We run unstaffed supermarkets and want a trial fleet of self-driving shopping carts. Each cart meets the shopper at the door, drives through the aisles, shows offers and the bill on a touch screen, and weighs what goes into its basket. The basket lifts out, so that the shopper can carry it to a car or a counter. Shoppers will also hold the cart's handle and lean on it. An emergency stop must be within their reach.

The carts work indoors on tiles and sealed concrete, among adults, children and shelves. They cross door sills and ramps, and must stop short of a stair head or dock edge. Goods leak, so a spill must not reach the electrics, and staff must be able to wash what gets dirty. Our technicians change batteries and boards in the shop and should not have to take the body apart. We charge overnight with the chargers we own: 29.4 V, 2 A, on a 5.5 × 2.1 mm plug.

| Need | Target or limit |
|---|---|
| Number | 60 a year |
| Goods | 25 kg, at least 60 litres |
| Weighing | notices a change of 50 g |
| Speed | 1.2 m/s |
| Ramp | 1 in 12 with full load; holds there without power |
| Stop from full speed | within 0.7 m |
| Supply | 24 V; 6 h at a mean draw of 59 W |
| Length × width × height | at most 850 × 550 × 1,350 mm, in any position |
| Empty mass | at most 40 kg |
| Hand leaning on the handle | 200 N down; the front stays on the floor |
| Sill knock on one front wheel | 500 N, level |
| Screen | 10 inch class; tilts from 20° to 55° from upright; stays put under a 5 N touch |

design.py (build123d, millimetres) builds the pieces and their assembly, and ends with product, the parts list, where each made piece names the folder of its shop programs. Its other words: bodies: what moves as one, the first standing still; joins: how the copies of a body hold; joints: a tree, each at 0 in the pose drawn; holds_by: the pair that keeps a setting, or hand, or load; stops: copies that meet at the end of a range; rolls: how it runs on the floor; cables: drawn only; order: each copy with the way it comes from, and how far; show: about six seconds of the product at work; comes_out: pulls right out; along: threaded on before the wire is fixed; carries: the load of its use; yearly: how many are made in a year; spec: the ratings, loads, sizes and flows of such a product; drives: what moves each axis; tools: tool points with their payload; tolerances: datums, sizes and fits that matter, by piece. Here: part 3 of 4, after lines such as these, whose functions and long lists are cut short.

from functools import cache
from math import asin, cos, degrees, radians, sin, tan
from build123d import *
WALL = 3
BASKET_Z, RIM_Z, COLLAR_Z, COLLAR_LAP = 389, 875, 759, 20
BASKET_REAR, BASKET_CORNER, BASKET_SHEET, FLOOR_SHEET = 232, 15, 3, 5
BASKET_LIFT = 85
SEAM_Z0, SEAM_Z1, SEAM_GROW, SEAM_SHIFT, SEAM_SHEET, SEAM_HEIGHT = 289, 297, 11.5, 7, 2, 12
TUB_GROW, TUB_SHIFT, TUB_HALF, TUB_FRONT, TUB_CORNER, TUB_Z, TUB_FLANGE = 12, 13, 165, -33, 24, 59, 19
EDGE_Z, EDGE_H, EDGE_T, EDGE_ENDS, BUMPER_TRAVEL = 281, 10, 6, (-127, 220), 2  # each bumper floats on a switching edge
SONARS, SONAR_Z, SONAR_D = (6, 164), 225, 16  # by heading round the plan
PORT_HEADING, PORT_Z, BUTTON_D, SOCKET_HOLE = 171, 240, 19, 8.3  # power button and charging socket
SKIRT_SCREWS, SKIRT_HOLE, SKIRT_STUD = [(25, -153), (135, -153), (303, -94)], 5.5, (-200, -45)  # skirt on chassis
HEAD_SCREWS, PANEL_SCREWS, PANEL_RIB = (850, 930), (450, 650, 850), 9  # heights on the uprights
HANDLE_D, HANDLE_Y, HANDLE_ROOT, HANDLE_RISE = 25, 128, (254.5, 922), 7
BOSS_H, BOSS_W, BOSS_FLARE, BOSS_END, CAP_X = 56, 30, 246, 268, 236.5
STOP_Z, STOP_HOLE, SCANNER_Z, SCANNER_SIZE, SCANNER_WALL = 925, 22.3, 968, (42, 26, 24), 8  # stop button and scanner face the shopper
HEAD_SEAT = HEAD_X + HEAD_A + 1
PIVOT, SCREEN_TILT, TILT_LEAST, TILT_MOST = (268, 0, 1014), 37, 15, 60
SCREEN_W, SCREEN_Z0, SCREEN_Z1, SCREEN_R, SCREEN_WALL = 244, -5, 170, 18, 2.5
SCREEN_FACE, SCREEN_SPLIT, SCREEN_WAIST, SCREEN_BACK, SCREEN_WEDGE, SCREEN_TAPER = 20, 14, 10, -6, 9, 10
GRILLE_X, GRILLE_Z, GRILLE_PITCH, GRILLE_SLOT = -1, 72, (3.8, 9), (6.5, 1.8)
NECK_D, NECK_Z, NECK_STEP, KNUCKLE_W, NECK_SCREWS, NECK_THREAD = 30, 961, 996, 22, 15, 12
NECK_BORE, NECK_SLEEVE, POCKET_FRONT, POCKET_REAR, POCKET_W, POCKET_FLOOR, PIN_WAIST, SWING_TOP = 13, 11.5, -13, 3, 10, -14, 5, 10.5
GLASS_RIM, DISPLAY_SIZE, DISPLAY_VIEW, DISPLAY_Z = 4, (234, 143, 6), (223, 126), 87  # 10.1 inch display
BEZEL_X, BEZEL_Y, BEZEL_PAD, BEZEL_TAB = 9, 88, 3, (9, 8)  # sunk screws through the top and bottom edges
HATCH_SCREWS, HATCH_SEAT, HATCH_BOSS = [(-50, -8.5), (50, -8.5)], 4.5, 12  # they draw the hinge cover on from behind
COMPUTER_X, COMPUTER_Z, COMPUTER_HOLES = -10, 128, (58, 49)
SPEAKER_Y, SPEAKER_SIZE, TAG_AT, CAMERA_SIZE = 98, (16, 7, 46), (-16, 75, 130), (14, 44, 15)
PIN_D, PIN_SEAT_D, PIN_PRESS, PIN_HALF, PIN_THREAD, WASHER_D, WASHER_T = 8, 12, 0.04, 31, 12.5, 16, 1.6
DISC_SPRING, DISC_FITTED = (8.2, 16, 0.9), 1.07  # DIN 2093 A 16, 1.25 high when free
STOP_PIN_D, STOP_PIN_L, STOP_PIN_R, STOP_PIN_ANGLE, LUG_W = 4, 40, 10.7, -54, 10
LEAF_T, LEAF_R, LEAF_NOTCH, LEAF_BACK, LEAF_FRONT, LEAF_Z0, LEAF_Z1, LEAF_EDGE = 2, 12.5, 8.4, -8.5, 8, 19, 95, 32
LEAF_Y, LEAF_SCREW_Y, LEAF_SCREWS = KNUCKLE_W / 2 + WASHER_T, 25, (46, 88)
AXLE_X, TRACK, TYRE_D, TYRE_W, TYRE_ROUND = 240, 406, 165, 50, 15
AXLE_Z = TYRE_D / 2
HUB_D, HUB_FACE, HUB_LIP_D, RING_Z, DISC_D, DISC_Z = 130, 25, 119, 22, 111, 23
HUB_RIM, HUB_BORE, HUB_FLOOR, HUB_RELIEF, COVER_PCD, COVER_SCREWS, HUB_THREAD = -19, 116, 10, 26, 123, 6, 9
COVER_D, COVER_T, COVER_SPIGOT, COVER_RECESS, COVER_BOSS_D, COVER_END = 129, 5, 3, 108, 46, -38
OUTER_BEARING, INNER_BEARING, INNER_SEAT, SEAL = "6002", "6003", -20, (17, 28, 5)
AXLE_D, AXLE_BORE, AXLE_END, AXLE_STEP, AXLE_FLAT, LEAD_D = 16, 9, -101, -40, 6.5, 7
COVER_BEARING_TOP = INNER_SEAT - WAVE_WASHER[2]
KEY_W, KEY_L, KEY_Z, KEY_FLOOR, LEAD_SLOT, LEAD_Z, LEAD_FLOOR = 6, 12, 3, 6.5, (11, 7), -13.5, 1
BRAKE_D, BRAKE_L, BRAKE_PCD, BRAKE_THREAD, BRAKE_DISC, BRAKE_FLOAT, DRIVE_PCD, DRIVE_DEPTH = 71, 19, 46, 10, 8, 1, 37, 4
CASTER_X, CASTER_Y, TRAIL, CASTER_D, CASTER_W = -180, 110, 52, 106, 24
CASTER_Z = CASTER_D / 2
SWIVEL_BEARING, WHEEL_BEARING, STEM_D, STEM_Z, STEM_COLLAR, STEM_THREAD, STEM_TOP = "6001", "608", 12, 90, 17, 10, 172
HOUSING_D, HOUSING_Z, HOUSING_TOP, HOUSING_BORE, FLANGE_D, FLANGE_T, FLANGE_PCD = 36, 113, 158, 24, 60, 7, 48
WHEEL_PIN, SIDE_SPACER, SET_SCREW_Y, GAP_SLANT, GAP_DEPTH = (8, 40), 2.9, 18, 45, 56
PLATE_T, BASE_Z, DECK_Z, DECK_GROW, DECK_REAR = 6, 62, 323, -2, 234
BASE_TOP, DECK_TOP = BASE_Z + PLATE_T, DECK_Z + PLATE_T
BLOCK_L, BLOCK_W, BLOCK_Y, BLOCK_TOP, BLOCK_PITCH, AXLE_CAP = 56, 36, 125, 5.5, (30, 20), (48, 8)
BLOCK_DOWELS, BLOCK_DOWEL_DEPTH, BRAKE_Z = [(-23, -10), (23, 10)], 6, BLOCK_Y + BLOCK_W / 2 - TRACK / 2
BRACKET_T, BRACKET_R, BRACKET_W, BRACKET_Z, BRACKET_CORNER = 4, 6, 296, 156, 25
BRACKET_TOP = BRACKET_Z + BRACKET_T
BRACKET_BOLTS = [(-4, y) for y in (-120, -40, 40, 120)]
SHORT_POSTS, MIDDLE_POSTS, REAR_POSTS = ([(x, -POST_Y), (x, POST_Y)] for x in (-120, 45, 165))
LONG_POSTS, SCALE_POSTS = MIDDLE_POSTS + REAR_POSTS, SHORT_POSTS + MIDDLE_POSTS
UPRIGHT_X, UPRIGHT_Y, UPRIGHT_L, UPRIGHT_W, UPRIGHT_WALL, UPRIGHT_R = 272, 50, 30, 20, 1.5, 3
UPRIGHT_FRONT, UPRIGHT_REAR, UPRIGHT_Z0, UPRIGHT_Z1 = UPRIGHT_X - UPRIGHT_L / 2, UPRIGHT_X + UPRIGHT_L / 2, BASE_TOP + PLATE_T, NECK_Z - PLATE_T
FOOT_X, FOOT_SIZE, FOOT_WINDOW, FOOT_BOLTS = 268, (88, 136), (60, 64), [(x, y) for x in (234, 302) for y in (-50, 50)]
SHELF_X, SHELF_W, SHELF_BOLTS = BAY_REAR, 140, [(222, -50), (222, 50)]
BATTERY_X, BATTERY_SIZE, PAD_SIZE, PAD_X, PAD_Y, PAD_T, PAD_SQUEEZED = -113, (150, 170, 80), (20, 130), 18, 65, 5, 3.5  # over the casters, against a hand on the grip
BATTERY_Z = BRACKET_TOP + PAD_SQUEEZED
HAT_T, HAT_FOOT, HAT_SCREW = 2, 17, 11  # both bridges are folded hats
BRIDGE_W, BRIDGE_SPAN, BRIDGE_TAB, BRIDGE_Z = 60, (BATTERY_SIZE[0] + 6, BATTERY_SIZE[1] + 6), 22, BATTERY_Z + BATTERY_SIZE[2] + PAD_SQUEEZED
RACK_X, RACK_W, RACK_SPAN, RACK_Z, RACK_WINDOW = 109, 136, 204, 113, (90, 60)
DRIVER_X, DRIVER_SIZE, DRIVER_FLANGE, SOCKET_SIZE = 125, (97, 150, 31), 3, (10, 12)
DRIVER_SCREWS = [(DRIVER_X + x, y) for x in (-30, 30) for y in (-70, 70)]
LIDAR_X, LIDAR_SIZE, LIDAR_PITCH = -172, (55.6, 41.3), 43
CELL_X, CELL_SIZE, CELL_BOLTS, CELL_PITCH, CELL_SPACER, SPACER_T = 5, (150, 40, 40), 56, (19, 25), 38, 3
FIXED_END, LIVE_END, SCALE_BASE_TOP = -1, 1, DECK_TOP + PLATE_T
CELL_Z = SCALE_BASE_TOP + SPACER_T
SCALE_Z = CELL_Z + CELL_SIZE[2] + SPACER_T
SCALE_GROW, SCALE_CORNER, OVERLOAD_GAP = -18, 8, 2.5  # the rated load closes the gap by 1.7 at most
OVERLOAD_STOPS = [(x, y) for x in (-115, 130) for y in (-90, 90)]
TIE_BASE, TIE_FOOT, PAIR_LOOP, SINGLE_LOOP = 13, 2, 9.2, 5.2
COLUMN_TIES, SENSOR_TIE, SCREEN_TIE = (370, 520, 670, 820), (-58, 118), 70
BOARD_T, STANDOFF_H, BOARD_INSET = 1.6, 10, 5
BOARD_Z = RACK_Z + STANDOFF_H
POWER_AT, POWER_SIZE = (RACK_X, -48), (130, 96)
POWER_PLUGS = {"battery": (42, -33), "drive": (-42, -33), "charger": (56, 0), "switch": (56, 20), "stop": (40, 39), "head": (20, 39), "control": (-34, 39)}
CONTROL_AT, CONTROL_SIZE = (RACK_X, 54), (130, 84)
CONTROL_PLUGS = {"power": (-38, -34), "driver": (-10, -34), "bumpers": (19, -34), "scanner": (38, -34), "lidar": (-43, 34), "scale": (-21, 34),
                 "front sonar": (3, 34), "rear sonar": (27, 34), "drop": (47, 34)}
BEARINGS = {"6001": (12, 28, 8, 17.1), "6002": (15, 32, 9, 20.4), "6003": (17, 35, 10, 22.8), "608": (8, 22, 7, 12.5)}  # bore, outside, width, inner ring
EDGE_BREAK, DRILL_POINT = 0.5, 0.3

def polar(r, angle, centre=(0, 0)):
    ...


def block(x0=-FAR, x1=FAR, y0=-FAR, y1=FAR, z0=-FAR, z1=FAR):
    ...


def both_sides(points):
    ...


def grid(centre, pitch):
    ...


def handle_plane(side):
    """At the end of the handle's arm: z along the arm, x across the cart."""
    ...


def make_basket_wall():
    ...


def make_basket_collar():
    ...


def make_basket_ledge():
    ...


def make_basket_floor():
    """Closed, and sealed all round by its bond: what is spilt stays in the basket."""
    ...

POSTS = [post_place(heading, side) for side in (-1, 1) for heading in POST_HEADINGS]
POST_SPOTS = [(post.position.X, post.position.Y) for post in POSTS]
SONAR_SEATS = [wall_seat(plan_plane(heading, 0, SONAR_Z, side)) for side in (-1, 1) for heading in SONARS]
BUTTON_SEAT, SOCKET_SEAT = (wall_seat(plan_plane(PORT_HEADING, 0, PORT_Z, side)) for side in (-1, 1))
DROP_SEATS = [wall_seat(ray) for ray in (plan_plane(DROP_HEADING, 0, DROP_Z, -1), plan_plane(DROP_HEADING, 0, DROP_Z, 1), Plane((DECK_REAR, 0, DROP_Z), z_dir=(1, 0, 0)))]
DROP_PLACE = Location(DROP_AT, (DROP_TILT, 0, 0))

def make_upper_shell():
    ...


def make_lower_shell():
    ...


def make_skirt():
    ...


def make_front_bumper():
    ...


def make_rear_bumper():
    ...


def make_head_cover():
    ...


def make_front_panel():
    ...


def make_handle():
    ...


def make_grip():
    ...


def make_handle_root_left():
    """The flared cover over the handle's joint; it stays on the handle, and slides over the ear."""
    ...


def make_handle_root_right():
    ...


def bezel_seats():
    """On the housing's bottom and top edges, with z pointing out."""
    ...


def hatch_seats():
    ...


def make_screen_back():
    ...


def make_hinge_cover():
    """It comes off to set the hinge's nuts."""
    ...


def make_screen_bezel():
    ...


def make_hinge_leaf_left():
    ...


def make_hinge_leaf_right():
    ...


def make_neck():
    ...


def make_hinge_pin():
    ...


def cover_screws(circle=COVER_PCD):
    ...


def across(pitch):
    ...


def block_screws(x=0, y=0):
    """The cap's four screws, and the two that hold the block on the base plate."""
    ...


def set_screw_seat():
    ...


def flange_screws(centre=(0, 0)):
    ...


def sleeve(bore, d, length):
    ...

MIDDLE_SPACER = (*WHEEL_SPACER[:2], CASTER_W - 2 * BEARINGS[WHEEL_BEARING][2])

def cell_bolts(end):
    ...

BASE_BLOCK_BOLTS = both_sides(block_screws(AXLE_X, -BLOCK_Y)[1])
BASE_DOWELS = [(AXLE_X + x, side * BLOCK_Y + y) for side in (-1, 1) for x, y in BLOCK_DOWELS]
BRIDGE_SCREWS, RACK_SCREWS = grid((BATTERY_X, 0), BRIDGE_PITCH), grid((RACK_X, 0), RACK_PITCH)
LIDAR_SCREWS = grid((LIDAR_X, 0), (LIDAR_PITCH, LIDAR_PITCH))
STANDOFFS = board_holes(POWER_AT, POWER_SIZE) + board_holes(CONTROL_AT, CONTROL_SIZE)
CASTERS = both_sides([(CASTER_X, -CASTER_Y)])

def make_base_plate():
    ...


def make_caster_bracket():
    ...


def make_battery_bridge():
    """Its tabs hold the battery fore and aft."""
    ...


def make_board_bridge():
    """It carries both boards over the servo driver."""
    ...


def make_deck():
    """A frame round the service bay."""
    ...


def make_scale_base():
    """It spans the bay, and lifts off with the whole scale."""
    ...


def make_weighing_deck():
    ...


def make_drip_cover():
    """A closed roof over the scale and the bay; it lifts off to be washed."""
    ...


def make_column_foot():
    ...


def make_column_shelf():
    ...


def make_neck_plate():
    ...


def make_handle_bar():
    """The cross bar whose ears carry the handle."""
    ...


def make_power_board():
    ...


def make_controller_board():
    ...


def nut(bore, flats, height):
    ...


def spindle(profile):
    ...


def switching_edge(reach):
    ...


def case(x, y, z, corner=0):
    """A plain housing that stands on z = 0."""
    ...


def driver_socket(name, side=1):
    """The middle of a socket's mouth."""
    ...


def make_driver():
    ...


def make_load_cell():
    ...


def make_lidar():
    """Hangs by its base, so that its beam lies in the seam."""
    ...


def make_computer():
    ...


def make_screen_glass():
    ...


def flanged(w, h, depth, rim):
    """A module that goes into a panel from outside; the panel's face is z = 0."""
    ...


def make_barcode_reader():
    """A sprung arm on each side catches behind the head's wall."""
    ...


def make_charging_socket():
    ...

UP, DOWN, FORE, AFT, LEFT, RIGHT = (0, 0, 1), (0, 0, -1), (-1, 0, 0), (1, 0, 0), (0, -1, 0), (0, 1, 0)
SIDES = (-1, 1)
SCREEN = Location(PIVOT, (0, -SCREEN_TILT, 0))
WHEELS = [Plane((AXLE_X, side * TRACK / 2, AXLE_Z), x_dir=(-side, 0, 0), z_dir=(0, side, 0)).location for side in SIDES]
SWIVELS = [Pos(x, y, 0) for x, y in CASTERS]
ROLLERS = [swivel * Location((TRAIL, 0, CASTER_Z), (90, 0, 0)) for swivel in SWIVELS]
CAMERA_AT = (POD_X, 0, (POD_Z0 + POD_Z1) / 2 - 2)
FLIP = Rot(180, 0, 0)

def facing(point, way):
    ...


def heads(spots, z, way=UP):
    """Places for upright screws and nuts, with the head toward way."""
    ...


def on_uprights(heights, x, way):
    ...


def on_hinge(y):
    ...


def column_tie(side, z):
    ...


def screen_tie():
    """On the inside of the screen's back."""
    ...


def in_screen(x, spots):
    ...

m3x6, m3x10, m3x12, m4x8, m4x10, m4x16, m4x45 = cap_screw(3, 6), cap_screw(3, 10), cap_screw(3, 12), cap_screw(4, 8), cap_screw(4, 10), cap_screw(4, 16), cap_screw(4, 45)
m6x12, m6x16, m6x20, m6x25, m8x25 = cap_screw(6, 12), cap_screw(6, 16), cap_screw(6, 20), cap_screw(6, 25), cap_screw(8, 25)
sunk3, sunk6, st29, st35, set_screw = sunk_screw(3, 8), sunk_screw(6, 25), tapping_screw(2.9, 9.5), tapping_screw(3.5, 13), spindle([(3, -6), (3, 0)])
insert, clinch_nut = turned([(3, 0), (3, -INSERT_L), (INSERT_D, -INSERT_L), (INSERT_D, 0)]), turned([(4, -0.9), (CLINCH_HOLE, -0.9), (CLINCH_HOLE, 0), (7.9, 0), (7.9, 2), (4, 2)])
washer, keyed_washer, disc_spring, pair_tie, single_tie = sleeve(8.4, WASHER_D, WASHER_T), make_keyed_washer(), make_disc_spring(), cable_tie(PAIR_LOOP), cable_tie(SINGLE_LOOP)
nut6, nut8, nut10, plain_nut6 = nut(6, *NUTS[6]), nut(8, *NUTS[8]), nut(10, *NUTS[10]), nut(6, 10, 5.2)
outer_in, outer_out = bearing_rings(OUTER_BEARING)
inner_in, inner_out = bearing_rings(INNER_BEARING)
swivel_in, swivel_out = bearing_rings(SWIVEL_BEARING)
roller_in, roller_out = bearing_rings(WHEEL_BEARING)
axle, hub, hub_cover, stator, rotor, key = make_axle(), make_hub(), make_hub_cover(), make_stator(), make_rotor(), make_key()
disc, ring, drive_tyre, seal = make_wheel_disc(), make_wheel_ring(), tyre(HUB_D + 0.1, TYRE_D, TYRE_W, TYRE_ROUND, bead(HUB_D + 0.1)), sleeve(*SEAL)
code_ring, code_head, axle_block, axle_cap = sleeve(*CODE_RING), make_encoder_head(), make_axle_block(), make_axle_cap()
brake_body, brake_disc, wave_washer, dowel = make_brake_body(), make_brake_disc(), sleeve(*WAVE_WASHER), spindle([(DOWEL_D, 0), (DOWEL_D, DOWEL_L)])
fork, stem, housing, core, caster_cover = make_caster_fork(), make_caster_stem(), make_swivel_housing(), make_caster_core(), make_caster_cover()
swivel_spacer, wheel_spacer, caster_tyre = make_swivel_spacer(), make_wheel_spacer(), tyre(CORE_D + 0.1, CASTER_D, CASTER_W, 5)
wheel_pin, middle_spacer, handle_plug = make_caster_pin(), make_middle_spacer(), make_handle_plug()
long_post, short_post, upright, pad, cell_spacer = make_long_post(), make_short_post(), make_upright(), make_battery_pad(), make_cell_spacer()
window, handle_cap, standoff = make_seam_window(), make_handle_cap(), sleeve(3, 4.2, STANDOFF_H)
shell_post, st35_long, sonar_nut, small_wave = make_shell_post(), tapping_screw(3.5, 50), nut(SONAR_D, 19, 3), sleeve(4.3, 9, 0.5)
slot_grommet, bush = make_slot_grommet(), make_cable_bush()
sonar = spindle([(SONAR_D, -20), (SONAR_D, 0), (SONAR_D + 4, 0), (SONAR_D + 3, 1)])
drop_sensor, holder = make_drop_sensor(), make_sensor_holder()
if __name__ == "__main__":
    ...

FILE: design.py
    stop_screw, speaker = nut(1, 10, 4) + spindle([(6, -60), (6, 2)]), case(SPEAKER_SIZE[0], SPEAKER_SIZE[2], SPEAKER_SIZE[1], 3)
    roller_seats = [roller * side * Pos(0, 0, CASTER_W / 2 - BEARINGS[WHEEL_BEARING][2]) for roller in ROLLERS for side in (Location(), FLIP)]
    roller_faces = [roller * side * Pos(0, 0, CASTER_W / 2) for roller in ROLLERS for side in (Location(), Rot(0, 0, 90) * FLIP)]
    swivel_seats = [swivel * Pos(0, 0, z) for swivel in SWIVELS for z in (HOUSING_Z, HOUSING_TOP - BEARINGS[SWIVEL_BEARING][2])]
    inner_seat = Pos(0, 0, COVER_BEARING_TOP - BEARINGS[INNER_BEARING][2])
    stop_pin_x, stop_pin_z = polar(STOP_PIN_R, STOP_PIN_ANGLE, (PIVOT[0], PIVOT[2]))
    lug_x, lug_z = polar(1, STOP_PIN_ANGLE)
    spring_y = LEAF_Y + 2 * LEAF_T + WASHER_T
    nut_y = spring_y + 2 * DISC_FITTED
    assembly = Compound(children=[
        Pos(0, 0, BASE_Z) * make_base_plate(),  # Base plate-1
        Location() * make_caster_bracket(),  # Caster bracket-1
        *[place * clinch_nut for place in heads(BRIDGE_SCREWS, BRACKET_Z, DOWN)],  # Clinch nut
        *[place * m6x20 for place in heads(BRACKET_BOLTS, BASE_Z, DOWN)],  # Bracket bolt
        *[place * nut6 for place in heads(BRACKET_BOLTS, BASE_TOP + BRACKET_T)],  # Bracket nut
        *[Pos(AXLE_X, side * BLOCK_Y, AXLE_Z) * axle_block for side in SIDES],  # Axle block
        *[place * m6x16 for place in heads(BASE_BLOCK_BOLTS, BASE_Z, DOWN)],  # Block screw
        *[place * dowel for place in heads(BASE_DOWELS, BASE_TOP + BLOCK_DOWEL_DEPTH, DOWN)],  # Block dowel
        *[Pos(AXLE_X, side * BLOCK_Y, AXLE_Z + AXLE_FLAT) * axle_cap for side in SIDES],  # Axle cap
        *[place * m6x20 for place in heads(both_sides(block_screws(AXLE_X, -BLOCK_Y)[0]), AXLE_Z + AXLE_FLAT + AXLE_CAP[1])],  # Axle cap screw
        *[Pos(x, y, BASE_TOP) * long_post for x, y in LONG_POSTS],  # Long post
        *[Pos(x, y, BRACKET_TOP) * short_post for x, y in SHORT_POSTS],  # Short post
        *[place * m6x16 for place in heads(LONG_POSTS, BASE_Z, DOWN) + heads(SHORT_POSTS, BRACKET_Z, DOWN)],  # Post screw
        Pos(0, 0, BASE_TOP) * make_column_foot(),  # Column foot-1
        *[Pos(UPRIGHT_X, side * UPRIGHT_Y, UPRIGHT_Z0) * upright for side in SIDES],  # Upright
        Pos(0, 0, DECK_Z - PLATE_T) * make_column_shelf(),  # Column shelf-1
        Pos(0, 0, UPRIGHT_Z1) * make_neck_plate(),  # Neck plate-1
        handle_plane(0).offset(-PLATE_T).location * make_handle_bar(),  # Handle bar-1
        *[place * m6x12 for place in heads(FOOT_BOLTS, BASE_Z, DOWN)],  # Foot screw
        *[column_tie(side, z).location * pair_tie for side in SIDES for z in COLUMN_TIES],  # Column cable tie
        *[Pos(SENSOR_TIE[0], side * SENSOR_TIE[1], BRACKET_TOP) * pair_tie for side in SIDES],  # Sensor cable tie
        *[place * pad for place in [Pos(BATTERY_X, side * PAD_Y, BRACKET_TOP) * Rot(0, 0, 90) for side in SIDES] + [Pos(BATTERY_X + side * PAD_X, 0, BRIDGE_Z - PAD_T) for side in SIDES]],  # Battery pad
        Pos(BATTERY_X, 0, BATTERY_Z) * case(*BATTERY_SIZE, 6),  # Battery-1
        Location() * make_battery_bridge(),  # Battery bridge-1
        *[place * m4x10 for place in heads(BRIDGE_SCREWS, BRACKET_TOP + HAT_T)],  # Bridge screw with thread lock
        Location() * make_board_bridge(),  # Board bridge-1
        *[Pos(x, y, RACK_Z) * standoff for x, y in STANDOFFS],  # Standoff
        *[place * m4x8 for place in heads(RACK_SCREWS, BASE_TOP + HAT_T)],  # Board bridge screw with thread lock
        Pos(*POWER_AT, BOARD_Z) * make_power_board(),  # Power board-1
        Pos(*CONTROL_AT, BOARD_Z) * make_controller_board(),  # Controller board-1
        *[place * m3x6 for place in heads(STANDOFFS, BOARD_Z + BOARD_T)],  # Board screw
        Pos(DRIVER_X, 0, BASE_TOP) * make_driver(),  # Servo driver-1
        *[place * m4x8 for place in heads(DRIVER_SCREWS, BASE_TOP + DRIVER_FLANGE)],  # Driver screw with thread lock
        *[wheel * axle for wheel in WHEELS],  # Axle
        *[wheel * Pos(0, KEY_FLOOR, KEY_Z) * key for wheel in WHEELS],  # Stator key
        *[wheel * Pos(0, AXLE_BORE / 2, LEAD_Z) * slot_grommet for wheel in WHEELS],  # Axle grommet
        *[wheel * Pos(0, 0, AXLE_END) * FLIP * bush for wheel in WHEELS],  # Axle bush
        *[wheel * stator for wheel in WHEELS],  # Motor stator
        *[wheel * code_head for wheel in WHEELS],  # Encoder head
        *[wheel * Pos(0, 0, INNER_SEAT) * code_ring for wheel in WHEELS],  # Encoder ring
        *[wheel * rotor for wheel in WHEELS],  # Motor rotor
        *[wheel * hub for wheel in WHEELS],  # Hub
        *[wheel * hub_cover for wheel in WHEELS],  # Hub cover
        *[wheel * place * m3x12 for wheel in WHEELS for place in heads(cover_screws(), HUB_RIM - COVER_T, DOWN)],  # Hub screw with thread lock
        *[wheel * Pos(0, 0, COVER_BEARING_TOP) * wave_washer for wheel in WHEELS],  # Wave washer
        *[wheel * Pos(0, 0, HUB_FLOOR) * outer_in for wheel in WHEELS],  # Hub bearing inner ring
        *[wheel * Pos(0, 0, HUB_FLOOR) * outer_out for wheel in WHEELS],  # Hub bearing outer ring
        *[wheel * inner_seat * inner_in for wheel in WHEELS],  # Cover bearing inner ring
        *[wheel * inner_seat * inner_out for wheel in WHEELS],  # Cover bearing outer ring
        *[wheel * inner_seat * Pos(0, 0, -SEAL[2] - EDGE_BREAK) * seal for wheel in WHEELS],  # Lip seal
        *[wheel * place * dowel for wheel in WHEELS for place in heads(across(DRIVE_PCD), COVER_END + DRIVE_DEPTH, DOWN)],  # Brake pin
        *[wheel * brake_disc for wheel in WHEELS],  # Brake disc
        *[wheel * brake_body for wheel in WHEELS],  # Brake body
        *[wheel * place * m4x45 for wheel in WHEELS for place in heads(across(BRAKE_PCD), BRAKE_Z - BLOCK_W, DOWN)],  # Brake screw with thread lock
        *[wheel * drive_tyre for wheel in WHEELS],  # Drive tyre
        *[wheel * Pos(0, 0, RING_Z) * ring for wheel in WHEELS],  # Wheel ring
        *[wheel * Pos(0, 0, DISC_Z) * disc for wheel in WHEELS],  # Wheel disc
        *[swivel * housing for swivel in SWIVELS],  # Swivel housing
        *[place * m4x10 for caster in CASTERS for place in heads(flange_screws(caster), BRACKET_TOP)],  # Housing screw with thread lock
        *[place * swivel_in for place in swivel_seats],  # Swivel bearing inner ring
        *[place * swivel_out for place in swivel_seats],  # Swivel bearing outer ring
        *[swivel * Pos(0, 0, HOUSING_Z + BEARINGS[SWIVEL_BEARING][2]) * swivel_spacer for swivel in SWIVELS],  # Swivel spacer
        *[swivel * stem for swivel in SWIVELS],  # Caster stem
        *[swivel * Pos(0, 0, HOUSING_TOP) * nut10 for swivel in SWIVELS],  # Stem nut
        *[swivel * fork for swivel in SWIVELS],  # Caster fork
        *[roller * Pos(0, 0, -WHEEL_PIN[1] / 2) * wheel_pin for roller in ROLLERS],  # Caster pin
        *[swivel * set_screw_seat().location * set_screw for swivel in SWIVELS],  # Caster set screw
        *[roller * core for roller in ROLLERS],  # Caster core
        *[roller * caster_tyre for roller in ROLLERS],  # Caster tyre
        *[place * caster_cover for place in roller_faces],  # Caster cover
        *[place * wheel_spacer for place in roller_faces],  # Wheel spacer
        *[roller * Pos(0, 0, -MIDDLE_SPACER[2] / 2) * middle_spacer for roller in ROLLERS],  # Middle spacer
        *[place * roller_in for place in roller_seats],  # Caster bearing inner ring
        *[place * roller_out for place in roller_seats],  # Caster bearing outer ring
        Location() * make_skirt(),  # Skirt-1
        *[place * small_wave for place in heads(both_sides(SKIRT_SCREWS), TUB_Z, DOWN)],  # Skirt spring washer
        *[place * m4x10 for place in heads(both_sides(SKIRT_SCREWS), TUB_Z - 0.5, DOWN)],  # Skirt screw
        *[place * st35 for place in heads(both_sides([SKIRT_STUD]), BRACKET_TOP)],  # Skirt front screw
        Location() * make_lower_shell(),  # Lower shell-1
        *[Location((0, 0, SEAM_Z0 + SEAM_HEIGHT / 2), (roll, 0, 0)) * window for roll in (0, 180)],  # Seam window
        Location() * switching_edge(block(x1=EDGE_ENDS[0])),  # Front bumper switch-1
        Location() * switching_edge(block(x0=EDGE_ENDS[1])),  # Rear bumper switch-1
        Location() * make_front_bumper(),  # Front bumper-1
        Location() * make_rear_bumper(),  # Rear bumper-1
        *[seat.location * holder for seat in DROP_SEATS],  # Sensor holder
        *[seat.location * DROP_PLACE * drop_sensor for seat in DROP_SEATS],  # Drop sensor
        *[seat.location * sonar for seat in SONAR_SEATS],  # Ultrasonic sensor
        *[seat.offset(-WALL - 0.3).location * FLIP * sonar_nut for seat in SONAR_SEATS],  # Sensor nut
        BUTTON_SEAT.location * spindle([(BUTTON_D - 3, -26), (BUTTON_D - 3, -14), (BUTTON_D, -14), (BUTTON_D, 0), (22, 0), (21, 1.5), (15, 1.5), (15, 2.5)]),  # Power button-1
        BUTTON_SEAT.offset(-WALL - 0.25).location * FLIP * nut(BUTTON_D, 22, 3),  # Power button nut-1
        SOCKET_SEAT.location * make_charging_socket(),  # Charging socket-1
        SOCKET_SEAT.offset(-WALL - 0.05).location * FLIP * nut(8, 13, 4),  # Socket nut-1
        Location() * make_upper_shell(),  # Upper shell-1
        *[place * shell_post for place in POSTS],  # Shell post
        Pos(0, 0, DECK_Z) * make_deck(),  # Deck-1
        *[place * m6x16 for place in heads(REAR_POSTS, DECK_TOP)],  # Deck screw
        *[place * m6x12 for place in heads(SHELF_BOLTS, DECK_TOP)],  # Shelf screw
        *[place * st35_long for place in heads(POST_SPOTS, DECK_TOP)],  # Shell screw
        Pos(LIDAR_X, 0, DECK_Z) * make_lidar(),  # Lidar-1
        *[place * m3x12 for place in heads(LIDAR_SCREWS, DECK_TOP)],  # Lidar screw
        Pos(0, 0, DECK_TOP) * make_scale_base(),  # Scale base-1
        *[place * m6x25 for place in heads(SCALE_POSTS, SCALE_BASE_TOP)],  # Scale screw
        *[Pos(CELL_X + end * CELL_BOLTS, 0, z) * cell_spacer for end, z in ((FIXED_END, SCALE_BASE_TOP), (LIVE_END, SCALE_Z - SPACER_T))],  # Cell spacer
        Pos(CELL_X, 0, CELL_Z) * make_load_cell(),  # Load cell-1
        *[place * m6x25 for place in heads(cell_bolts(FIXED_END), DECK_TOP, DOWN)],  # Cell screw
        *[place * stop_screw for place in heads(OVERLOAD_STOPS, SCALE_Z - OVERLOAD_GAP - 60, DOWN)],  # Overload stop

        *[place * plain_nut6 for place in heads(OVERLOAD_STOPS, SCALE_BASE_TOP)],  # Overload stop nut
        Pos(0, 0, SCALE_Z) * make_weighing_deck(),  # Weighing deck-1
        *[place * sunk6 for place in heads(cell_bolts(LIVE_END), SCALE_Z + PLATE_T)],  # Weighing deck screw
        Pos(0, 0, SCALE_Z + PLATE_T) * make_drip_cover(),  # Drip cover-1
        Location() * make_head_cover(),  # Head cover-1
        *[place * st35 for place in on_uprights(HEAD_SCREWS, UPRIGHT_REAR + WALL, AFT)],  # Head screw
        Location() * make_front_panel(),  # Front panel-1
        *[place * st35 for place in on_uprights(PANEL_SCREWS, UPRIGHT_FRONT - WALL, FORE)],  # Panel screw
        facing((HEAD_SEAT, 0, STOP_Z), AFT) * spindle([(22, -32), (22, 0), (30, 0), (30, 7), (20, 7), (20, 12), (40, 12), (40, 19), (32, 24), (16, 26)]),  # Stop button-1
        facing((HEAD_SEAT - 6, 0, STOP_Z), FORE) * nut(22, 26, 5),  # Stop button nut-1
        facing((HEAD_SEAT, 0, SCANNER_Z), AFT) * make_barcode_reader(),  # Barcode reader-1
        Location() * make_handle(),  # Handle-1
        *[handle_plane(side).location * handle_plug for side in SIDES],  # Handle plug
        Location() * make_grip(),  # Grip-1
        *[handle_plane(side).offset(-PLATE_T).location * FLIP * m8x25 for side in SIDES],  # Handle bolt with thread lock
        Location() * make_handle_root_left(),  # Handle root left-1
        Location() * make_handle_root_right(),  # Handle root right-1
        *[Pos(CAP_X, side * HANDLE_Y, HANDLE_ROOT[1]) * handle_cap for side in SIDES],  # Handle cap
        Pos(*PIVOT) * make_neck(),  # Neck-1
        *[place * m4x16 for place in heads(grid(PIVOT[:2], (NECK_SCREWS, NECK_SCREWS)), UPRIGHT_Z1, DOWN)],  # Neck screw
        Location(PIVOT, (90, 0, 0)) * make_hinge_pin(),  # Hinge pin-1
        Pos(PIVOT[0], 0, UPRIGHT_Z1) * sleeve(NECK_SLEEVE, NECK_BORE - 0.1, PIVOT[2] + POCKET_FLOOR - UPRIGHT_Z1),  # Neck sleeve-1
        facing((stop_pin_x, -STOP_PIN_L / 2, stop_pin_z), RIGHT) * spindle([(STOP_PIN_D, 0), (STOP_PIN_D, STOP_PIN_L)]),  # Stop pin-1
        *[place * washer for place in on_hinge(KNUCKLE_W / 2) + on_hinge(LEAF_Y + LEAF_T)],  # Friction washer
        *[Plane(place.position, x_dir=(lug_x, 0, lug_z), z_dir=place.z_axis.direction).location * keyed_washer for place in on_hinge(spring_y - LEAF_T)],  # Keyed washer
        *[place * disc_spring for place in on_hinge(spring_y) + [place * FLIP for place in on_hinge(nut_y)]],  # Disc spring
        *[place * nut8 for place in on_hinge(nut_y)],  # Hinge nut
        SCREEN * make_hinge_leaf_left(),  # Hinge leaf left-1
        SCREEN * make_hinge_leaf_right(),  # Hinge leaf right-1
        SCREEN * make_screen_back(),  # Screen back-1
        SCREEN * make_hinge_cover(),  # Hinge cover-1
        *[SCREEN * seat.location * insert for seat in hatch_seats() + [seat.offset(-BEZEL_PAD) for seat in bezel_seats()]],  # Insert
        *[SCREEN * seat.offset(HATCH_SEAT).location * m3x10 for seat in hatch_seats()],  # Hinge cover screw
        SCREEN * screen_tie().location * single_tie,  # Screen cable tie-1
        *[place * st29 for place in in_screen(LEAF_FRONT, [(side * LEAF_SCREW_Y, z) for z in LEAF_SCREWS for side in SIDES])],  # Leaf screw
        SCREEN * Pos(COMPUTER_X, 0, COMPUTER_Z) * make_computer(),  # Computer-1
        *[place * st29 for place in in_screen(COMPUTER_X + BOARD_T, grid((0, COMPUTER_Z), COMPUTER_HOLES))],  # Computer screw
        *[SCREEN * facing((GRILLE_X, side * SPEAKER_Y, GRILLE_Z), (0, side, 0)) * speaker for side in SIDES],  # Speaker
        SCREEN * facing(TAG_AT, AFT) * case(19, 26, 3),  # Radio tag-1
        SCREEN * facing(CAMERA_AT, FORE) * flanged(*CAMERA_SIZE[1:], CAMERA_SIZE[0], 2),  # Camera-1
        SCREEN * make_screen_bezel(),  # Screen bezel-1
        SCREEN * facing((SCREEN_FACE - SCREEN_WALL - DISPLAY_SIZE[2], 0, DISPLAY_Z), AFT) * case(*DISPLAY_SIZE, 2),  # Display-1
        *[SCREEN * seat.offset(-0.2).location * sunk3 for seat in bezel_seats()],  # Bezel screw
        SCREEN * Pos(SCREEN_FACE - 1, 0, 0) * make_screen_glass(),  # Touch glass-1
        Location() * make_basket_wall(),  # Basket wall-1
        Location() * make_basket_collar(),  # Basket collar-1
        Location() * make_basket_ledge(),  # Basket ledge-1
        Pos(0, 0, BASKET_Z) * make_basket_floor(),  # Basket floor-1
    ])


# ======== The product ========

WHITE, SLATE, GREY, DARK, BLACK, RED, ORANGE = "#f5f4f2", "#30343d", "#85878a", "#4b4c4c", "#0c1014", "#e6201e", "#f26a1b"


def made(material, finish, *names, **more):
    return {name: {"folder": name.lower().replace(" ", "_"), "material": material, "finish": finish, **more} for name in names}


def stock(size, *names):
    return {name: {"bought": size} for name in names}


def unit(name, grams, finish="black plastic", material="ABS", **more):
    return {"bought": name, "grams": grams, "finish": finish, "material": material, **more}


def thread(male, d, pitch, start, end):
    return {"male": male, "d": d, "pitch": pitch, "from": list(start), "to": list(end)}


def bands(band, *seats, faces=()):
    """seats: diameter and height of round faces on the piece's axis. faces: points on shoulders that set a bearing."""
    return {"general": "ISO 2768-mK", "features": [{"at": [0, 0, z], "d": d, "size": band, "ra": 0.8} for d, z in seats] + [{"at": list(at), "place": 0.05} for at in faces]}


def copies(name, *numbers):
    """One number: so many copies from the first. Two: from that copy to that one."""
    first, last = numbers if len(numbers) == 2 else (1, numbers[0])
    return [f"{name}-{k}" for k in range(first, last + 1)]


def of_side(k, *names, each=1):
    return [copy for name in names for copy in copies(name, (k - 1) * each + 1, k * each)]


def put(what, way=None, travel=60, **more):
    step = {"put": [what] if isinstance(what, str) else what, **more}
    return step if way is None else {**step, "from": list(way), "travel": travel}


def group(name, *steps):
    return {"group": name, "steps": list(steps)}


def bearing(name, k):
    return [f"{name} inner ring-{k}", f"{name} outer ring-{k}"]


def drive_wheel_steps(k, out, inward):
    """The motor's lead is drawn through the axle before it gets its ferrules."""
    return [
        group(f"stator {k}", put(f"Axle-{k}"), put([f"Stator key-{k}", f"Axle grommet-{k}"], UP, 20), put(f"Axle bush-{k}", inward, 20), put(f"Motor stator-{k}", out, 40),
              put(f"Encoder head-{k}", inward, 110), put(f"Wave washer-{k}", inward, 100)),
        group(f"cover {k}", put(f"Hub cover-{k}"), put(of_side(k, "Brake pin", each=2), inward, 20), put(bearing("Cover bearing", k), out, 30), put(f"Lip seal-{k}", inward, 20), put(f"Encoder ring-{k}", out, 20)),
        group(f"block {k}", put(f"Axle block-{k}"), put(of_side(k, "Block dowel", each=2), DOWN, 20)),
        group(f"drive wheel {k}", put(f"Hub-{k}"), put(bearing("Hub bearing", k), inward, 50), put(f"Motor rotor-{k}", inward, 50), put(f"@stator {k}", inward, 60),
              put(f"@cover {k}", inward, 110), put(of_side(k, "Hub screw with thread lock", each=COVER_SCREWS), inward, 30), put(f"Drive tyre-{k}", out, 60),
              put([f"Wheel ring-{k}", f"Wheel disc-{k}"], out, 20), put([f"Brake disc-{k}", f"Brake body-{k}"], inward, 80), put(f"@block {k}", inward, 60),
              put(of_side(k, "Brake screw with thread lock", each=2), inward, 60), put(f"Axle cap-{k}", UP, 30), put(of_side(k, "Axle cap screw", each=4), UP, 30)),
    ]


def caster_steps(k):
    near, far = 2 * k - 1, 2 * k
    return [
        group(f"caster wheel {k}", put(f"Caster core-{k}"), put(bearing("Caster bearing", near), LEFT, 20), put(f"Middle spacer-{k}", RIGHT, 30), put(bearing("Caster bearing", far), RIGHT, 20),
              put(f"Caster tyre-{k}", LEFT, 40), put(f"Caster cover-{near}", LEFT, 20), put(f"Caster cover-{far}", RIGHT, 20),
              put(f"Wheel spacer-{near}", LEFT, 20), put(f"Wheel spacer-{far}", RIGHT, 20)),
        group(f"swivel {k}", put(f"Swivel housing-{k}"), put(bearing("Swivel bearing", near), DOWN, 20), put(f"Swivel spacer-{k}", UP, 50), put(bearing("Swivel bearing", far), UP, 20)),
        group(f"caster {k}", put(f"Caster fork-{k}"), put(f"Caster stem-{k}", UP, 30), put(f"@caster wheel {k}", AFT, 90), put(f"Caster pin-{k}", RIGHT, 50),
              put(f"Caster set screw-{k}", set_screw_seat().z_dir, 15), put(f"@swivel {k}", UP, 70), put(f"Stem nut-{k}", UP, 25)),
    ]


def hinge_steps(k, out):
    leaf = "Hinge leaf left-1" if k == 1 else "Hinge leaf right-1"
    return [put(copy, out, 30) for copy in (f"Friction washer-{k}", leaf, f"Friction washer-{k + 2}", f"Keyed washer-{k}", f"Disc spring-{k}", f"Disc spring-{k + 2}", f"Hinge nut-{k}")]


def drive_wheel_joins(k):
    """Grommet and bush are sealed in with silicone; the keyed stator and the magnet ring are set in retaining compound."""
    pairs = [("Axle grommet", "Axle", "glue"), ("Axle bush", "Axle", "glue"), ("Motor stator", "Axle", "glue"), ("Encoder head", "Motor stator", "glue"),
             ("Hub bearing inner ring", "Axle", "press"), ("Hub bearing outer ring", "Hub", "press"), ("Cover bearing outer ring", "Hub cover", "press"), ("Lip seal", "Hub cover", "press"),
             ("Encoder ring", "Hub cover", "glue"), ("Motor rotor", "Hub", "glue"), ("Drive tyre", "Hub", "glue"), ("Wheel ring", "Hub", "glue"), ("Wheel disc", "Hub", "glue")]
    pins = [[pin, f"{b}-{k}", "press"] for a, b in (("Brake pin", "Hub cover"), ("Block dowel", "Axle block")) for pin in of_side(k, a, each=2)]
    return [[f"{a}-{k}", f"{b}-{k}", how] for a, b, how in pairs] + pins


def caster_joins(k):
    twos = [("Caster bearing outer ring", "Caster core", "press"), ("Caster cover", "Caster core", "glue")]
    ones = [("Caster stem", "Caster fork", "press"), ("Caster tyre", "Caster core", "glue")]
    thrust = [f"Swivel bearing outer ring-{2 * k - 1}", f"Swivel housing-{k}", "press"]
    return [[copy, f"{b}-{k}", how] for a, b, how in twos for copy in of_side(k, a, each=2)] + [[f"{a}-{k}", f"{b}-{k}", how] for a, b, how in ones] + [thrust]


def cable(d, start_way, points, end_way, finish="black rubber"):
    """points: on the chassis, or ("screen", point) in the screen's own frame."""
    bodies = ["screen" if p[0] == "screen" else "chassis" for p in points]
    spots = [(SCREEN * Pos(*p[1])).position if p[0] == "screen" else Vector(p) for p in points]
    middle = [((c - b).normalized() + (b - a).normalized()).normalized() for a, b, c in zip(spots, spots[1:], spots[2:])]
    ways = [Vector(start_way), *middle, Vector(end_way)]
    return {"d": d, "finish": finish, "through": [[body, [round(v, 1) for v in spot], [round(v, 3) for v in way]] for body, spot, way in zip(bodies, spots, ways)]}


def plug(centre, place, height=7):
    return centre[0] + place[0], centre[1] + place[1], BOARD_Z + BOARD_T + height


def power(name, height=7):
    return plug(POWER_AT, POWER_PLUGS[name], height)


def control(name, height=7):
    return plug(CONTROL_AT, CONTROL_PLUGS[name], height)


def behind(seat, depth):
    return tuple(seat.offset(-depth).origin)


def motor_cables(side):
    """Three phases of 1.5 mm2 and a screened bundle for Hall sensors and encoder. Their sheath ends in the axle's bore, and they leave its slot one by one."""
    slot, (x, y, _) = TRACK / 2 + LEAD_Z, driver_socket("motor")
    sheath = [(x, y, AXLE_Z), (AXLE_X - 28, y, AXLE_Z), (AXLE_X - 8.2, y + 8.2, AXLE_Z), (AXLE_X, y + 28, AXLE_Z), (AXLE_X, TRACK / 2 + AXLE_END, AXLE_Z), (AXLE_X, slot - 12, AXLE_Z)]
    cores = [(d, [(AXLE_X + dx, slot - 12, AXLE_Z - dy), (AXLE_X + dx, slot - 1 + dy, AXLE_Z + 4 - dy), (AXLE_X + dx, slot + dy, AXLE_Z + 12), (AXLE_X + dx, slot + 3 + dy, AXLE_Z + 31)])
             for d, dx, dy in ((2.3, -1.3, -1.5), (2.3, 1.3, -1.5), (2.3, -1.4, 1.5), (2.8, 1.2, 1.5))]
    brake = [driver_socket("brake"), (205, 20, 86), (232, 50, 106), (AXLE_X, 100, 111), (AXLE_X, TRACK / 2 + BRAKE_Z, 111)]
    out = (0, side, 0)
    leads = [(LEAD_D, AFT, sheath, out), (3, AFT, brake, out), *((d, out, way, UP) for d, way in cores)]
    return [cable(d, start, [(x, side * y, z) for x, y, z in way], end) for d, start, way, end in leads]


def up_column(side, x):
    """Through the ties of one upright, x from its middle."""
    return [(UPRIGHT_X + x, side * (UPRIGHT_Y - UPRIGHT_W / 2 - TIE_FOOT - PAIR_LOOP / 2), z) for z in (DECK_Z, *COLUMN_TIES, COLUMN_TIES[-1] + 15)]


def sensor_cable(plug_name, way, end, depth):
    """From the controller to the back of a sensor, whose z axis points out of the cart."""
    return cable(3, UP, [control(plug_name), control(plug_name, 35), *way, behind(end, depth + 9), behind(end, depth)], end.z_dir)


def past_battery(side, dy, dz):
    """Forward through the tie beside the battery, dy and dz from its middle."""
    x, y, z = SENSOR_TIE[0], side * SENSOR_TIE[1] + dy, BRACKET_TOP + TIE_FOOT + PAIR_LOOP / 2 + dz
    return [(20, side * 100 + dy, 185 + dz), (x + 20, y, z), (x, y, z), (x - 12, y, z), (-120, y, 195 + dz), (-175, y - side * 10, 225 + dz)]


def screen_cable(d, start_way, points, end_way, finish="black rubber"):
    turned = [(SCREEN * Pos(*way)).position - SCREEN.position for way in (start_way, end_way)]
    return cable(d, turned[0], [("screen", point) for point in points], turned[1], finish)


DROP_WINDOWS = [Plane(seat.location * DROP_PLACE) for seat in DROP_SEATS]
GLASS_OUT, GLASS_UP = (cos(radians(SCREEN_TILT)), 0, sin(radians(SCREEN_TILT))), (-sin(radians(SCREEN_TILT)), 0, cos(radians(SCREEN_TILT)))
GLASS_IN, GLASS_DOWN = (tuple(-v for v in way) for way in (GLASS_OUT, GLASS_UP))
HANDLE_OUT = tuple(handle_plane(0).z_dir)
MOTOR = "frameless outer-rotor BLDC hub motor 116 x 24, 24 V 200 W, 27 slots, 30 magnets, with Hall sensors"
ENCODER = "magnetic ring encoder, 1024 lines"
BRAKE = "spring-applied brake 3.2 N m, 71 x 19, 24 V, 2 W held open"
HUB_BEARING = f"ball bearing {OUTER_BEARING}-2RS C3"  # both its rings are pressed, so it has the wider internal clearance

product = {
    "name": "Unmanned supermarket shopping robot",
    "yearly": 60,
    "pieces": {
        **made("PC", f"{BLACK} plastic", "Basket wall", "Basket collar", "Basket ledge", "Basket floor"),
        **made("acrylic", f"{BLACK} plastic", "Seam window"),
        **made("acrylic", f"{ORANGE} plastic", "Wheel ring"),
        **made("ABS", f"{WHITE} paint", "Upper shell", "Lower shell"),
        **made("ABS", f"{SLATE} paint", "Skirt"),
        **made("PA12", f"{WHITE} paint", "Head cover", "Front panel"),
        **made("PA12", "white plastic", "Shell post", "Sensor holder"),
        **made("PA12", f"{RED} paint", "Front bumper", "Rear bumper"),
        **made("PA12", f"{DARK} paint", "Screen back", "Screen bezel", "Hinge cover", "Handle cap"),
        **made("PA12", f"{GREY} paint", "Handle root left", "Handle root right"),
        **made("PA12", "#b4b6b8 paint", "Caster cover"),
        **made("PA12", f"{ORANGE} paint", "Caster core"),
        **made("aluminium 6061-T6", f"{GREY} paint", "Handle plug", "Caster fork"),
        **made("mild steel S235", f"{GREY} paint", "Handle"),
        **made("aluminium 6061-T6", "black aluminium", "Hub", "Hub cover", "Base plate"),
        **made("aluminium 6061-T6", "aluminium", "Wheel disc", "Neck", "Swivel housing", "Axle block", "Long post", "Short post", "Deck", "Weighing deck", "Cell spacer"),
        **made("aluminium 6061-T6", "aluminium", "Scale base", threads=[thread(False, 6, 1, (x, y, 0), (x, y, PLATE_T)) for x, y in OVERLOAD_STOPS]),
        **made("aluminium 5052-H32", "aluminium", "Battery bridge", "Board bridge"),
        **made("mild steel S235", "black paint", "Column foot", "Upright", "Column shelf", "Neck plate"),
        **made("structural steel S355", "black paint", "Handle bar", "Caster bracket"),
        **made("structural steel S355", "zinc steel", "Axle cap", "Hinge leaf left", "Hinge leaf right", "Keyed washer"),
        **made("steel C45", "zinc steel", "Axle", "Hinge pin", "Caster pin"),
        **made("alloy steel 42CrMo4", "zinc steel", "Caster stem"),
        **made("free-cutting steel 11SMnPb30", "zinc steel", "Swivel spacer", "Wheel spacer", "Middle spacer"),
        **made("ABS", "black plastic", "Drip cover"),
        **made("foam", "black foam", "Battery pad"),
        **made("FR4", "green", "Power board", "Controller board"),
        "Motor stator": unit(MOTOR, 780, "copper", "electrical steel M270-35A"),
        "Motor rotor": unit(MOTOR, 360, "steel", "mild steel S235"),
        "Encoder head": unit(ENCODER, 4),
        "Encoder ring": unit(ENCODER, 14, "blackened steel", "mild steel S235"),
        "Brake body": unit(BRAKE, 350, "blackened steel", "mild steel S235", threads=[thread(False, 4, 0.7, (x, y, BRAKE_Z), (x, y, BRAKE_Z + BRAKE_THREAD)) for x, y in across(BRAKE_PCD)]),
        "Brake disc": unit(BRAKE, 50, "steel", "mild steel S235"),
        "Hub bearing inner ring": unit(HUB_BEARING, 11, "steel", "bearing steel 100Cr6"),
        "Hub bearing outer ring": unit(HUB_BEARING, 19, "steel", "bearing steel 100Cr6"),
        "Wave washer": unit("nested wave spring washer 17.3 x 21.5, 2 turns of 0.25, 3 waves, 2.25 free", 1, "blackened steel", "spring steel"),
        "Drive tyre": unit("solid rubber tyre 165 x 50 for a beaded 130 rim", 410, "#1b1b1d rubber", "rubber NR"),
        "Caster tyre": unit("solid polyurethane tyre 106 x 24 for an 86 rim", 80, "#1b1b1d rubber", "TPU"),
        "Lip seal": unit("radial lip seal 17 x 28 x 5 NBR", 5, "black rubber", "rubber NBR"),
        "Stator key": unit("parallel key DIN 6885 A 6 x 6 x 12", 3, "steel", "steel C45"),
        "Disc spring": unit("disc spring DIN 2093 A 16, 16 x 8.2 x 0.9, 1.25 free", 1, "blackened steel", "spring steel"),
        "Stop pin": unit("hardened dowel pin ISO 8734 4 x 40", 4, "steel", "bearing steel 100Cr6"),
        **dict.fromkeys(("Column cable tie", "Sensor cable tie", "Screen cable tie"), unit("cable tie 3.6 mm on an adhesive mount", 1, material="PA6")),
        "Neck sleeve": unit("nylon cable sleeve 13 x 11.5, cut to length", 2, material="PA6"),
        "Grip": unit("foam rubber grip 25 x 35 x 230", 35, "#232426 rubber", "foam"),
        "Battery": unit("lithium-ion battery 24 V 15 Ah with protection board and thermistor", 2500, "blue plastic"),
        "Servo driver": unit("two-channel hub servo driver 24 V, 15 A rated and 30 A peak a channel, two brake outputs, CAN", 430, "black aluminium", "aluminium 6063-T6"),
        "Lidar": unit("360 degree time-of-flight lidar 5 V, 12 m", 110, threads=[thread(False, 3, 0.5, (x - LIDAR_X, y, 0), (x - LIDAR_X, y, -8)) for x, y in LIDAR_SCREWS]),
        "Load cell": unit("single-point load cell 100 kg C3, 150 x 40 x 40", 450, "aluminium", "aluminium 7075-T6",
                          threads=[thread(False, 6, 1, (x - CELL_X, y, 0), (x - CELL_X, y, CELL_SIZE[2])) for x, y in cell_bolts(FIXED_END) + cell_bolts(LIVE_END)]),
        "Ultrasonic sensor": unit("ultrasonic range sensor 5 V, M16 x 1", 12, f"{WHITE} plastic", threads=[thread(True, SONAR_D, 1, (0, 0, 0), (0, 0, -20))]),
        "Sensor nut": unit("panel nut M16 x 1", 1, threads=[thread(False, SONAR_D, 1, (0, 0, 0), (0, 0, 3))]),
        "Axle grommet": unit("oval rubber grommet for an 11 x 7 slot", 1, "black rubber", "rubber NBR"),
        "Axle bush": unit("nylon cable bush for a 9 mm hole", 1, material="PA6"),
        "Drop sensor": unit("time-of-flight floor sensor 5 V, 8 x 8 zones over 60 degrees", 4),
        **{name: unit("self-adhesive safety edge switch 10 x 6 with 8k2 end resistor, cut to length", 35, f"{RED} rubber", "rubber EPDM") for name in ("Front bumper switch", "Rear bumper switch")},
        "Stop button": unit("latching emergency stop button 22 mm, two NC contacts, 24 V 3 A", 45, "red plastic", threads=[thread(True, 22, 1, (0, 0, 0), (0, 0, -16))]),
        "Stop button nut": unit("panel nut M22 x 1", 3, threads=[thread(False, 22, 1, (0, 0, 0), (0, 0, 5))]),
        "Barcode reader": unit("2D barcode reader module 5 V, serial, snap-in", 40),
        "Computer": unit("ARM computer 12 V 8 W with Wi-Fi, CAN and audio amplifier", 70, "green", "FR4"),
        "Display": unit("10.1 inch LCD module 1280 x 720", 260),
        "Touch glass": unit("capacitive touch glass for a 10.1 inch display", 98, "#05070a plastic", "glass"),
        "Speaker": unit("box speaker 8 ohm 2 W", 12),
        "Radio tag": unit("ultra-wideband positioning module 3.3 V", 3, "green", "FR4"),
        "Camera": unit("USB camera module 5 megapixel with window", 12, "#16181b plastic"),
        "Power button": unit("latching push button switch 19 mm, 24 V 5 A", 22, "stainless steel", "stainless steel 304", threads=[thread(True, BUTTON_D, 1, (0, 0, 0), (0, 0, -14))]),
        "Power button nut": unit("panel nut M19 x 1", 3, "nickel", "brass C360", threads=[thread(False, BUTTON_D, 1, (0, 0, 0), (0, 0, 3))]),
        **stock("JACK 5.5x2.1", "Charging socket"),
        **stock(f"BEARING {INNER_BEARING}", "Cover bearing inner ring", "Cover bearing outer ring"),
        **stock(f"BEARING {SWIVEL_BEARING}", "Swivel bearing inner ring", "Swivel bearing outer ring"),
        **stock(f"BEARING {WHEEL_BEARING}", "Caster bearing inner ring", "Caster bearing outer ring"),
        # All machine screws that join metal to metal without a lock nut are set with medium thread lock.
        **stock("ISO4762 M3x6", "Board screw"),
        **stock("ISO4762 M3x10", "Hinge cover screw"),
        **stock("ISO4762 M3x12", "Hub screw with thread lock", "Lidar screw"),
        **stock("ISO4762 M4x8", "Board bridge screw with thread lock", "Driver screw with thread lock"),
        **stock("ISO4762 M4x10", "Housing screw with thread lock", "Bridge screw with thread lock", "Skirt screw"),
        **stock("ISO4762 M4x16", "Neck screw"),
        **stock("ISO4762 M4x45", "Brake screw with thread lock"),
        **stock("ISO4762 M6x12", "Foot screw", "Shelf screw"),
        **stock("ISO4762 M6x16", "Block screw", "Post screw", "Deck screw"),
        **stock("ISO4762 M6x20", "Bracket bolt", "Axle cap screw"),
        **stock("ISO4762 M6x25", "Cell screw", "Scale screw"),
        **stock("ISO4762 M8x25", "Handle bolt with thread lock"),
        **stock("ISO10642 M3x8", "Bezel screw"),
        **stock("ISO4026 M3x6", "Caster set screw"),
        **stock("ISO10642 M6x25", "Weighing deck screw"),
        **stock("ISO4017 M6x60", "Overload stop"),
        **stock("TAPPING 2.9x9.5", "Leaf screw", "Computer screw"),
        **stock("TAPPING 3.5x13", "Head screw", "Panel screw", "Skirt front screw"),
        **stock("TAPPING 3.5x50", "Shell screw"),
        **stock("ISO4032 M6", "Overload stop nut"),
        **stock("ISO7040 M6", "Bracket nut"),
        **stock("ISO7040 M8", "Hinge nut"),
        **stock("ISO7040 M10", "Stem nut"),
        **stock("ISO4035 M8x1", "Socket nut"),
        **stock("ISO2338 4x10", "Block dowel", "Brake pin"),
        **stock("NYLON M8", "Friction washer"),
        **stock("DIN137 M4", "Skirt spring washer"),
        **stock("INSERT M3x6", "Insert"),
        **stock("CLINCH M4", "Clinch nut"),
        **stock("STANDOFF M3x10", "Standoff"),
    },
    "bodies": {
        "chassis": ["Base plate-1"],
        **{f"{side} wheel": of_side(k, "Hub", "Hub cover", "Motor rotor", "Encoder ring", "Hub bearing outer ring", "Cover bearing outer ring", "Lip seal", "Drive tyre", "Wheel ring", "Wheel disc", "Brake disc")
           + of_side(k, "Brake pin", each=2) + of_side(k, "Hub screw with thread lock", each=COVER_SCREWS) for k, side in ((1, "left"), (2, "right"))},
        **{f"{side} caster": of_side(k, "Caster fork", "Caster stem", "Stem nut", "Swivel spacer", "Caster pin", "Middle spacer", "Caster set screw")
           + of_side(k, "Swivel bearing inner ring", "Caster bearing inner ring", "Wheel spacer", each=2) for k, side in ((1, "left"), (2, "right"))},
        **{f"{side} caster wheel": of_side(k, "Caster core", "Caster tyre") + of_side(k, "Caster cover", "Caster bearing outer ring", each=2) for k, side in ((1, "left"), (2, "right"))},
        "screen": of_side(1, "Hinge leaf left", "Hinge leaf right", "Screen back", "Hinge cover", "Screen bezel", "Display", "Touch glass", "Computer", "Radio tag", "Camera", "Screen cable tie")
        + copies("Speaker", 2) + copies("Leaf screw", 4) + copies("Computer screw", 4) + copies("Bezel screw", 4) + copies("Hinge cover screw", 2) + copies("Insert", 6),
        "basket": of_side(1, "Basket wall", "Basket collar", "Basket ledge", "Basket floor"),
    },
    "joins": [
        *drive_wheel_joins(1), *drive_wheel_joins(2), *caster_joins(1), *caster_joins(2),
        *[[upright, plate, "weld"] for upright in copies("Upright", 2) for plate in ("Column foot-1", "Column shelf-1", "Neck plate-1", "Handle bar-1")],  # MIG fillets
        ["Handle bar-1", "Neck plate-1", "weld"],
        *[[standoff, "Board bridge-1", "press"] for standoff in copies("Standoff", 8)],  # self-clinching
        *[[clinch, "Caster bracket-1", "press"] for clinch in copies("Clinch nut", 4)],  # self-clinching
        *[[copy, "Caster bracket-1", "glue"] for copy in copies("Battery pad", 2) + copies("Sensor cable tie", 2)],  # pads and tie mounts are self-adhesive
        *[[pad, "Battery bridge-1", "glue"] for pad in copies("Battery pad", 3, 4)],
        *[[tie, f"Upright-{k}", "glue"] for k in (1, 2) for tie in of_side(k, "Column cable tie", each=len(COLUMN_TIES))],
        ["Drip cover-1", "Weighing deck-1", "rests"],
        *[[trim, "Lower shell-1", "glue"] for trim in copies("Seam window", 2) + copies("Sensor holder", 3) + ["Front bumper switch-1", "Rear bumper switch-1"]],
        *[[f"{end} bumper-1", f"{end} bumper switch-1", "glue"] for end in ("Front", "Rear")],  # adhesive tape
        *[[f"Drop sensor-{k}", f"Sensor holder-{k}", "glue"] for k in (1, 2, 3)],  # silicone
        *[[plug, "Handle-1", "glue"] for plug in copies("Handle plug", 2)],  # epoxy
        *[[post, "Upper shell-1", "glue"] for post in copies("Shell post", 4)],
        ["Barcode reader-1", "Head cover-1", "snap"], ["Grip-1", "Handle-1", "glue"],
        ["Handle root left-1", "Handle-1", "glue"], ["Handle root right-1", "Handle-1", "glue"],
        *[[cap, "Front panel-1", "glue"] for cap in copies("Handle cap", 2)],
        ["Neck sleeve-1", "Neck-1", "glue"], ["Hinge pin-1", "Neck-1", "press"], ["Stop pin-1", "Neck-1", "press"],
        *[[copy, "Screen back-1", "glue"] for copy in ("Speaker-1", "Speaker-2", "Radio tag-1", "Camera-1", "Screen cable tie-1")],  # adhesive tape
        ["Display-1", "Screen bezel-1", "glue"], ["Touch glass-1", "Screen bezel-1", "glue"],  # adhesive tape
        *[[f"Insert-{k}", "Hinge cover-1" if k < 3 else "Screen bezel-1", "press"] for k in range(1, 7)],  # knurled and melted in
        *[[copy, "Basket wall-1", "glue"] for copy in of_side(1, "Basket collar", "Basket ledge", "Basket floor")], ["Basket floor-1", "Basket ledge-1", "glue"],  # polyurethane adhesive
    ],
    "joints": [
        *[joint for side, name, (x, y) in zip(SIDES, ("left", "right"), CASTERS) for joint in (
            {"name": f"{name} drive", "type": "hinge", "on": "chassis", "moves": f"{name} wheel", "at": [AXLE_X, side * TRACK / 2, AXLE_Z], "axis": LEFT},
            {"name": f"{name} swivel", "type": "hinge", "on": "chassis", "moves": f"{name} caster", "at": [x, y, HOUSING_TOP], "axis": UP},
            {"name": f"{name} roller", "type": "hinge", "on": f"{name} caster", "moves": f"{name} caster wheel", "at": [x + TRAIL, y, CASTER_Z], "axis": LEFT})],
        {"name": "screen tilt", "type": "hinge", "on": "chassis", "moves": "screen", "at": PIVOT, "axis": LEFT,
         "range": [TILT_LEAST - SCREEN_TILT, TILT_MOST - SCREEN_TILT], "holds_by": ["Friction washer-1", "Hinge leaf left-1"]},
        {"name": "basket lift", "type": "slide", "on": "chassis", "moves": "basket", "at": [0, 0, BASKET_Z], "axis": UP, "range": [0, BASKET_LIFT], "comes_out": True},
    ],
    "stops": [{"joint": "screen tilt", "at": tilt - SCREEN_TILT, "between": ["Hinge leaf left-1", "Stop pin-1"]} for tilt in (TILT_LEAST, TILT_MOST)],
    "drives": [{"joint": f"{side} drive", "by": [f"Motor stator-{k}", f"Motor rotor-{k}"], "rated": 4, "peak": 11, "speed": 835, "brake": True} for k, side in ((1, "left"), (2, "right"))],
    "rolls": {"along": FORE, "wheels": [["left drive", "Drive tyre-1"], ["right drive", "Drive tyre-2"], ["left roller", "Caster tyre-1"], ["right roller", "Caster tyre-2"]]},
    "tools": [{"on": "Basket floor-1", "at": [0, 0, BASKET_Z + FLOOR_SHEET], "payload_kg": 25}],
    "carries": [{"on": ["Basket floor-1"], "newtons": 250}],
    # Rails
    #   24 V battery, 15 Ah, 20 A fuse on the power board: through the stop relay to the servo driver, which limits its draw to 16 A; from the driver, both brakes (0.7 A each to open)
    #   24 V switched, 3 A fuse, by the power button: both converters and, through the stop button's first contact, the relay's coil and the driver's switched precharge
    #   12 V, 2 A, power board: computer, and from it display, camera, speakers and radio tag
    #   5 V, 1.5 A, power board: controller board, and from it lidar, load cell, barcode reader, ultrasonic and drop sensors and both bumper switches
    #   29.4 V, 2 A from the charging socket: through a fuse and a diode to the battery; while it is live, relay and precharge stay open
    # Each plug on the two boards has a series or a number of pins of its own; the lead between the boards is wired pin to pin.
    # Each motor, with its Hall sensors, encoder and brake, hangs on one channel of the servo driver; its phases carry 8 A at the rated torque and 23 A at the peak, which it gives
    # only below 0.4 m/s. Controller, driver and computer share one CAN bus. The controller reads the charger, and the driver's supply behind the relay.
    # The frame is tied to the battery's minus at one plated screw hole of the power board; the scale is bonded by its screws.
    # The stop button's second contact makes the driver brake at 2 m/s2, in 0.6 s; a capacitor holds the relay for about 1 s, then it drops. The computer stays on.
    # Without power the brakes close. They hold 78 N, against 49 N of the loaded cart on a ramp of 1 in 12, and a harder push moves it away.
    # The driver speeds up at 1 m/s2 at most. The cart backs at 0.3 m/s, and slows to that within 1 m of what a sensor sees; a floor's edge or a pressed bumper stops it.
    "cables": [
        cable(6, AFT, [(BATTERY_X + BATTERY_SIZE[0] / 2, -55, 215), (20, -62, 215), (120, -80, 200), power("battery", 40), power("battery", 16)], DOWN, "red rubber"),
        cable(6, UP, [power("drive", 16), power("drive", 24), (46, -76, 170), (22, -66, 146), (22, -48, 106), (46, -40, AXLE_Z), driver_socket("supply")], AFT, "red rubber"),
        *motor_cables(-1), *motor_cables(1),
        cable(4, UP, [power("control"), (73, 5.5, 154), control("power")], DOWN),
        cable(4, UP, [control("driver"), control("driver", 25), (60, 32, 170), (26, 24, 140), (26, 20, 104), (48, 20, AXLE_Z), driver_socket("bus")], AFT),
        # Trunk: 12 V and CAN, up the column and through the neck, which its small plug passes
        cable(5, UP, [power("head"), power("head", 30), (215, -15, 215), (262, -30, 280), *up_column(-1, -2), (PIVOT[0], -12, 885), (PIVOT[0], 0, 930), (PIVOT[0], 0, NECK_Z), (PIVOT[0] - 3, 0, NECK_STEP),
                      (PIVOT[0] - 6, 0, PIVOT[2] + 1), ("screen", (5, 0, 21)), ("screen", (3, 0, 40)),
                      *[("screen", tuple(screen_tie().from_local_coords((x, 0, TIE_FOOT + SINGLE_LOOP / 2)))) for x in (-10, -3, 3, 10)], ("screen", (-3, 0, COMPUTER_Z - 28))], GLASS_UP),
        cable(4, UP, [power("stop"), power("stop", 25), (220, -25, 205), (270, -30, 275), *up_column(-1, 2.5), (277, -24, 875), (283, -4, STOP_Z - 10.2)], UP),
        cable(4, FORE, [driver_socket("stop"), (48, 45, AXLE_Z), (26, 45, 104), (28, 45, 160), (70, 45, 200), (220, 28, 225), (270, 30, 280), *up_column(1, 2), (277, 27, 875), (283, 4, STOP_Z - 10.2)], UP),
        cable(3, UP, [control("scanner"), control("scanner", 25), (220, 20, 205), (264, 30, 280), *up_column(1, -2), (272, 24, 875), (290, 18, 925), (292, 16, SCANNER_Z - SCANNER_SIZE[1] / 2)], UP),
        cable(3, UP, [control("lidar"), control("lidar", 60), (10, 60, 270), (-110, 8, 308), (LIDAR_X + LIDAR_SIZE[0] / 2, 0, DECK_Z - 11)], FORE),
        # The load cell's lead hangs in a loop, so that the scale can be lifted out before it is unplugged
        cable(4, UP, [control("scale"), control("scale", 40), (120, 96, 235), (170, 100, 230), (190, 104, 262), (160, 108, 292), (100, 110, 262), (50, 112, 225), (5, 114, 255), (-38, 116, 315),
                      (-42, 116, 342), (-75, 75, 356), (-102, 28, 358), (-92, 3, CELL_Z + 20), (CELL_X - CELL_SIZE[0] / 2, 0, CELL_Z + 20)], AFT),
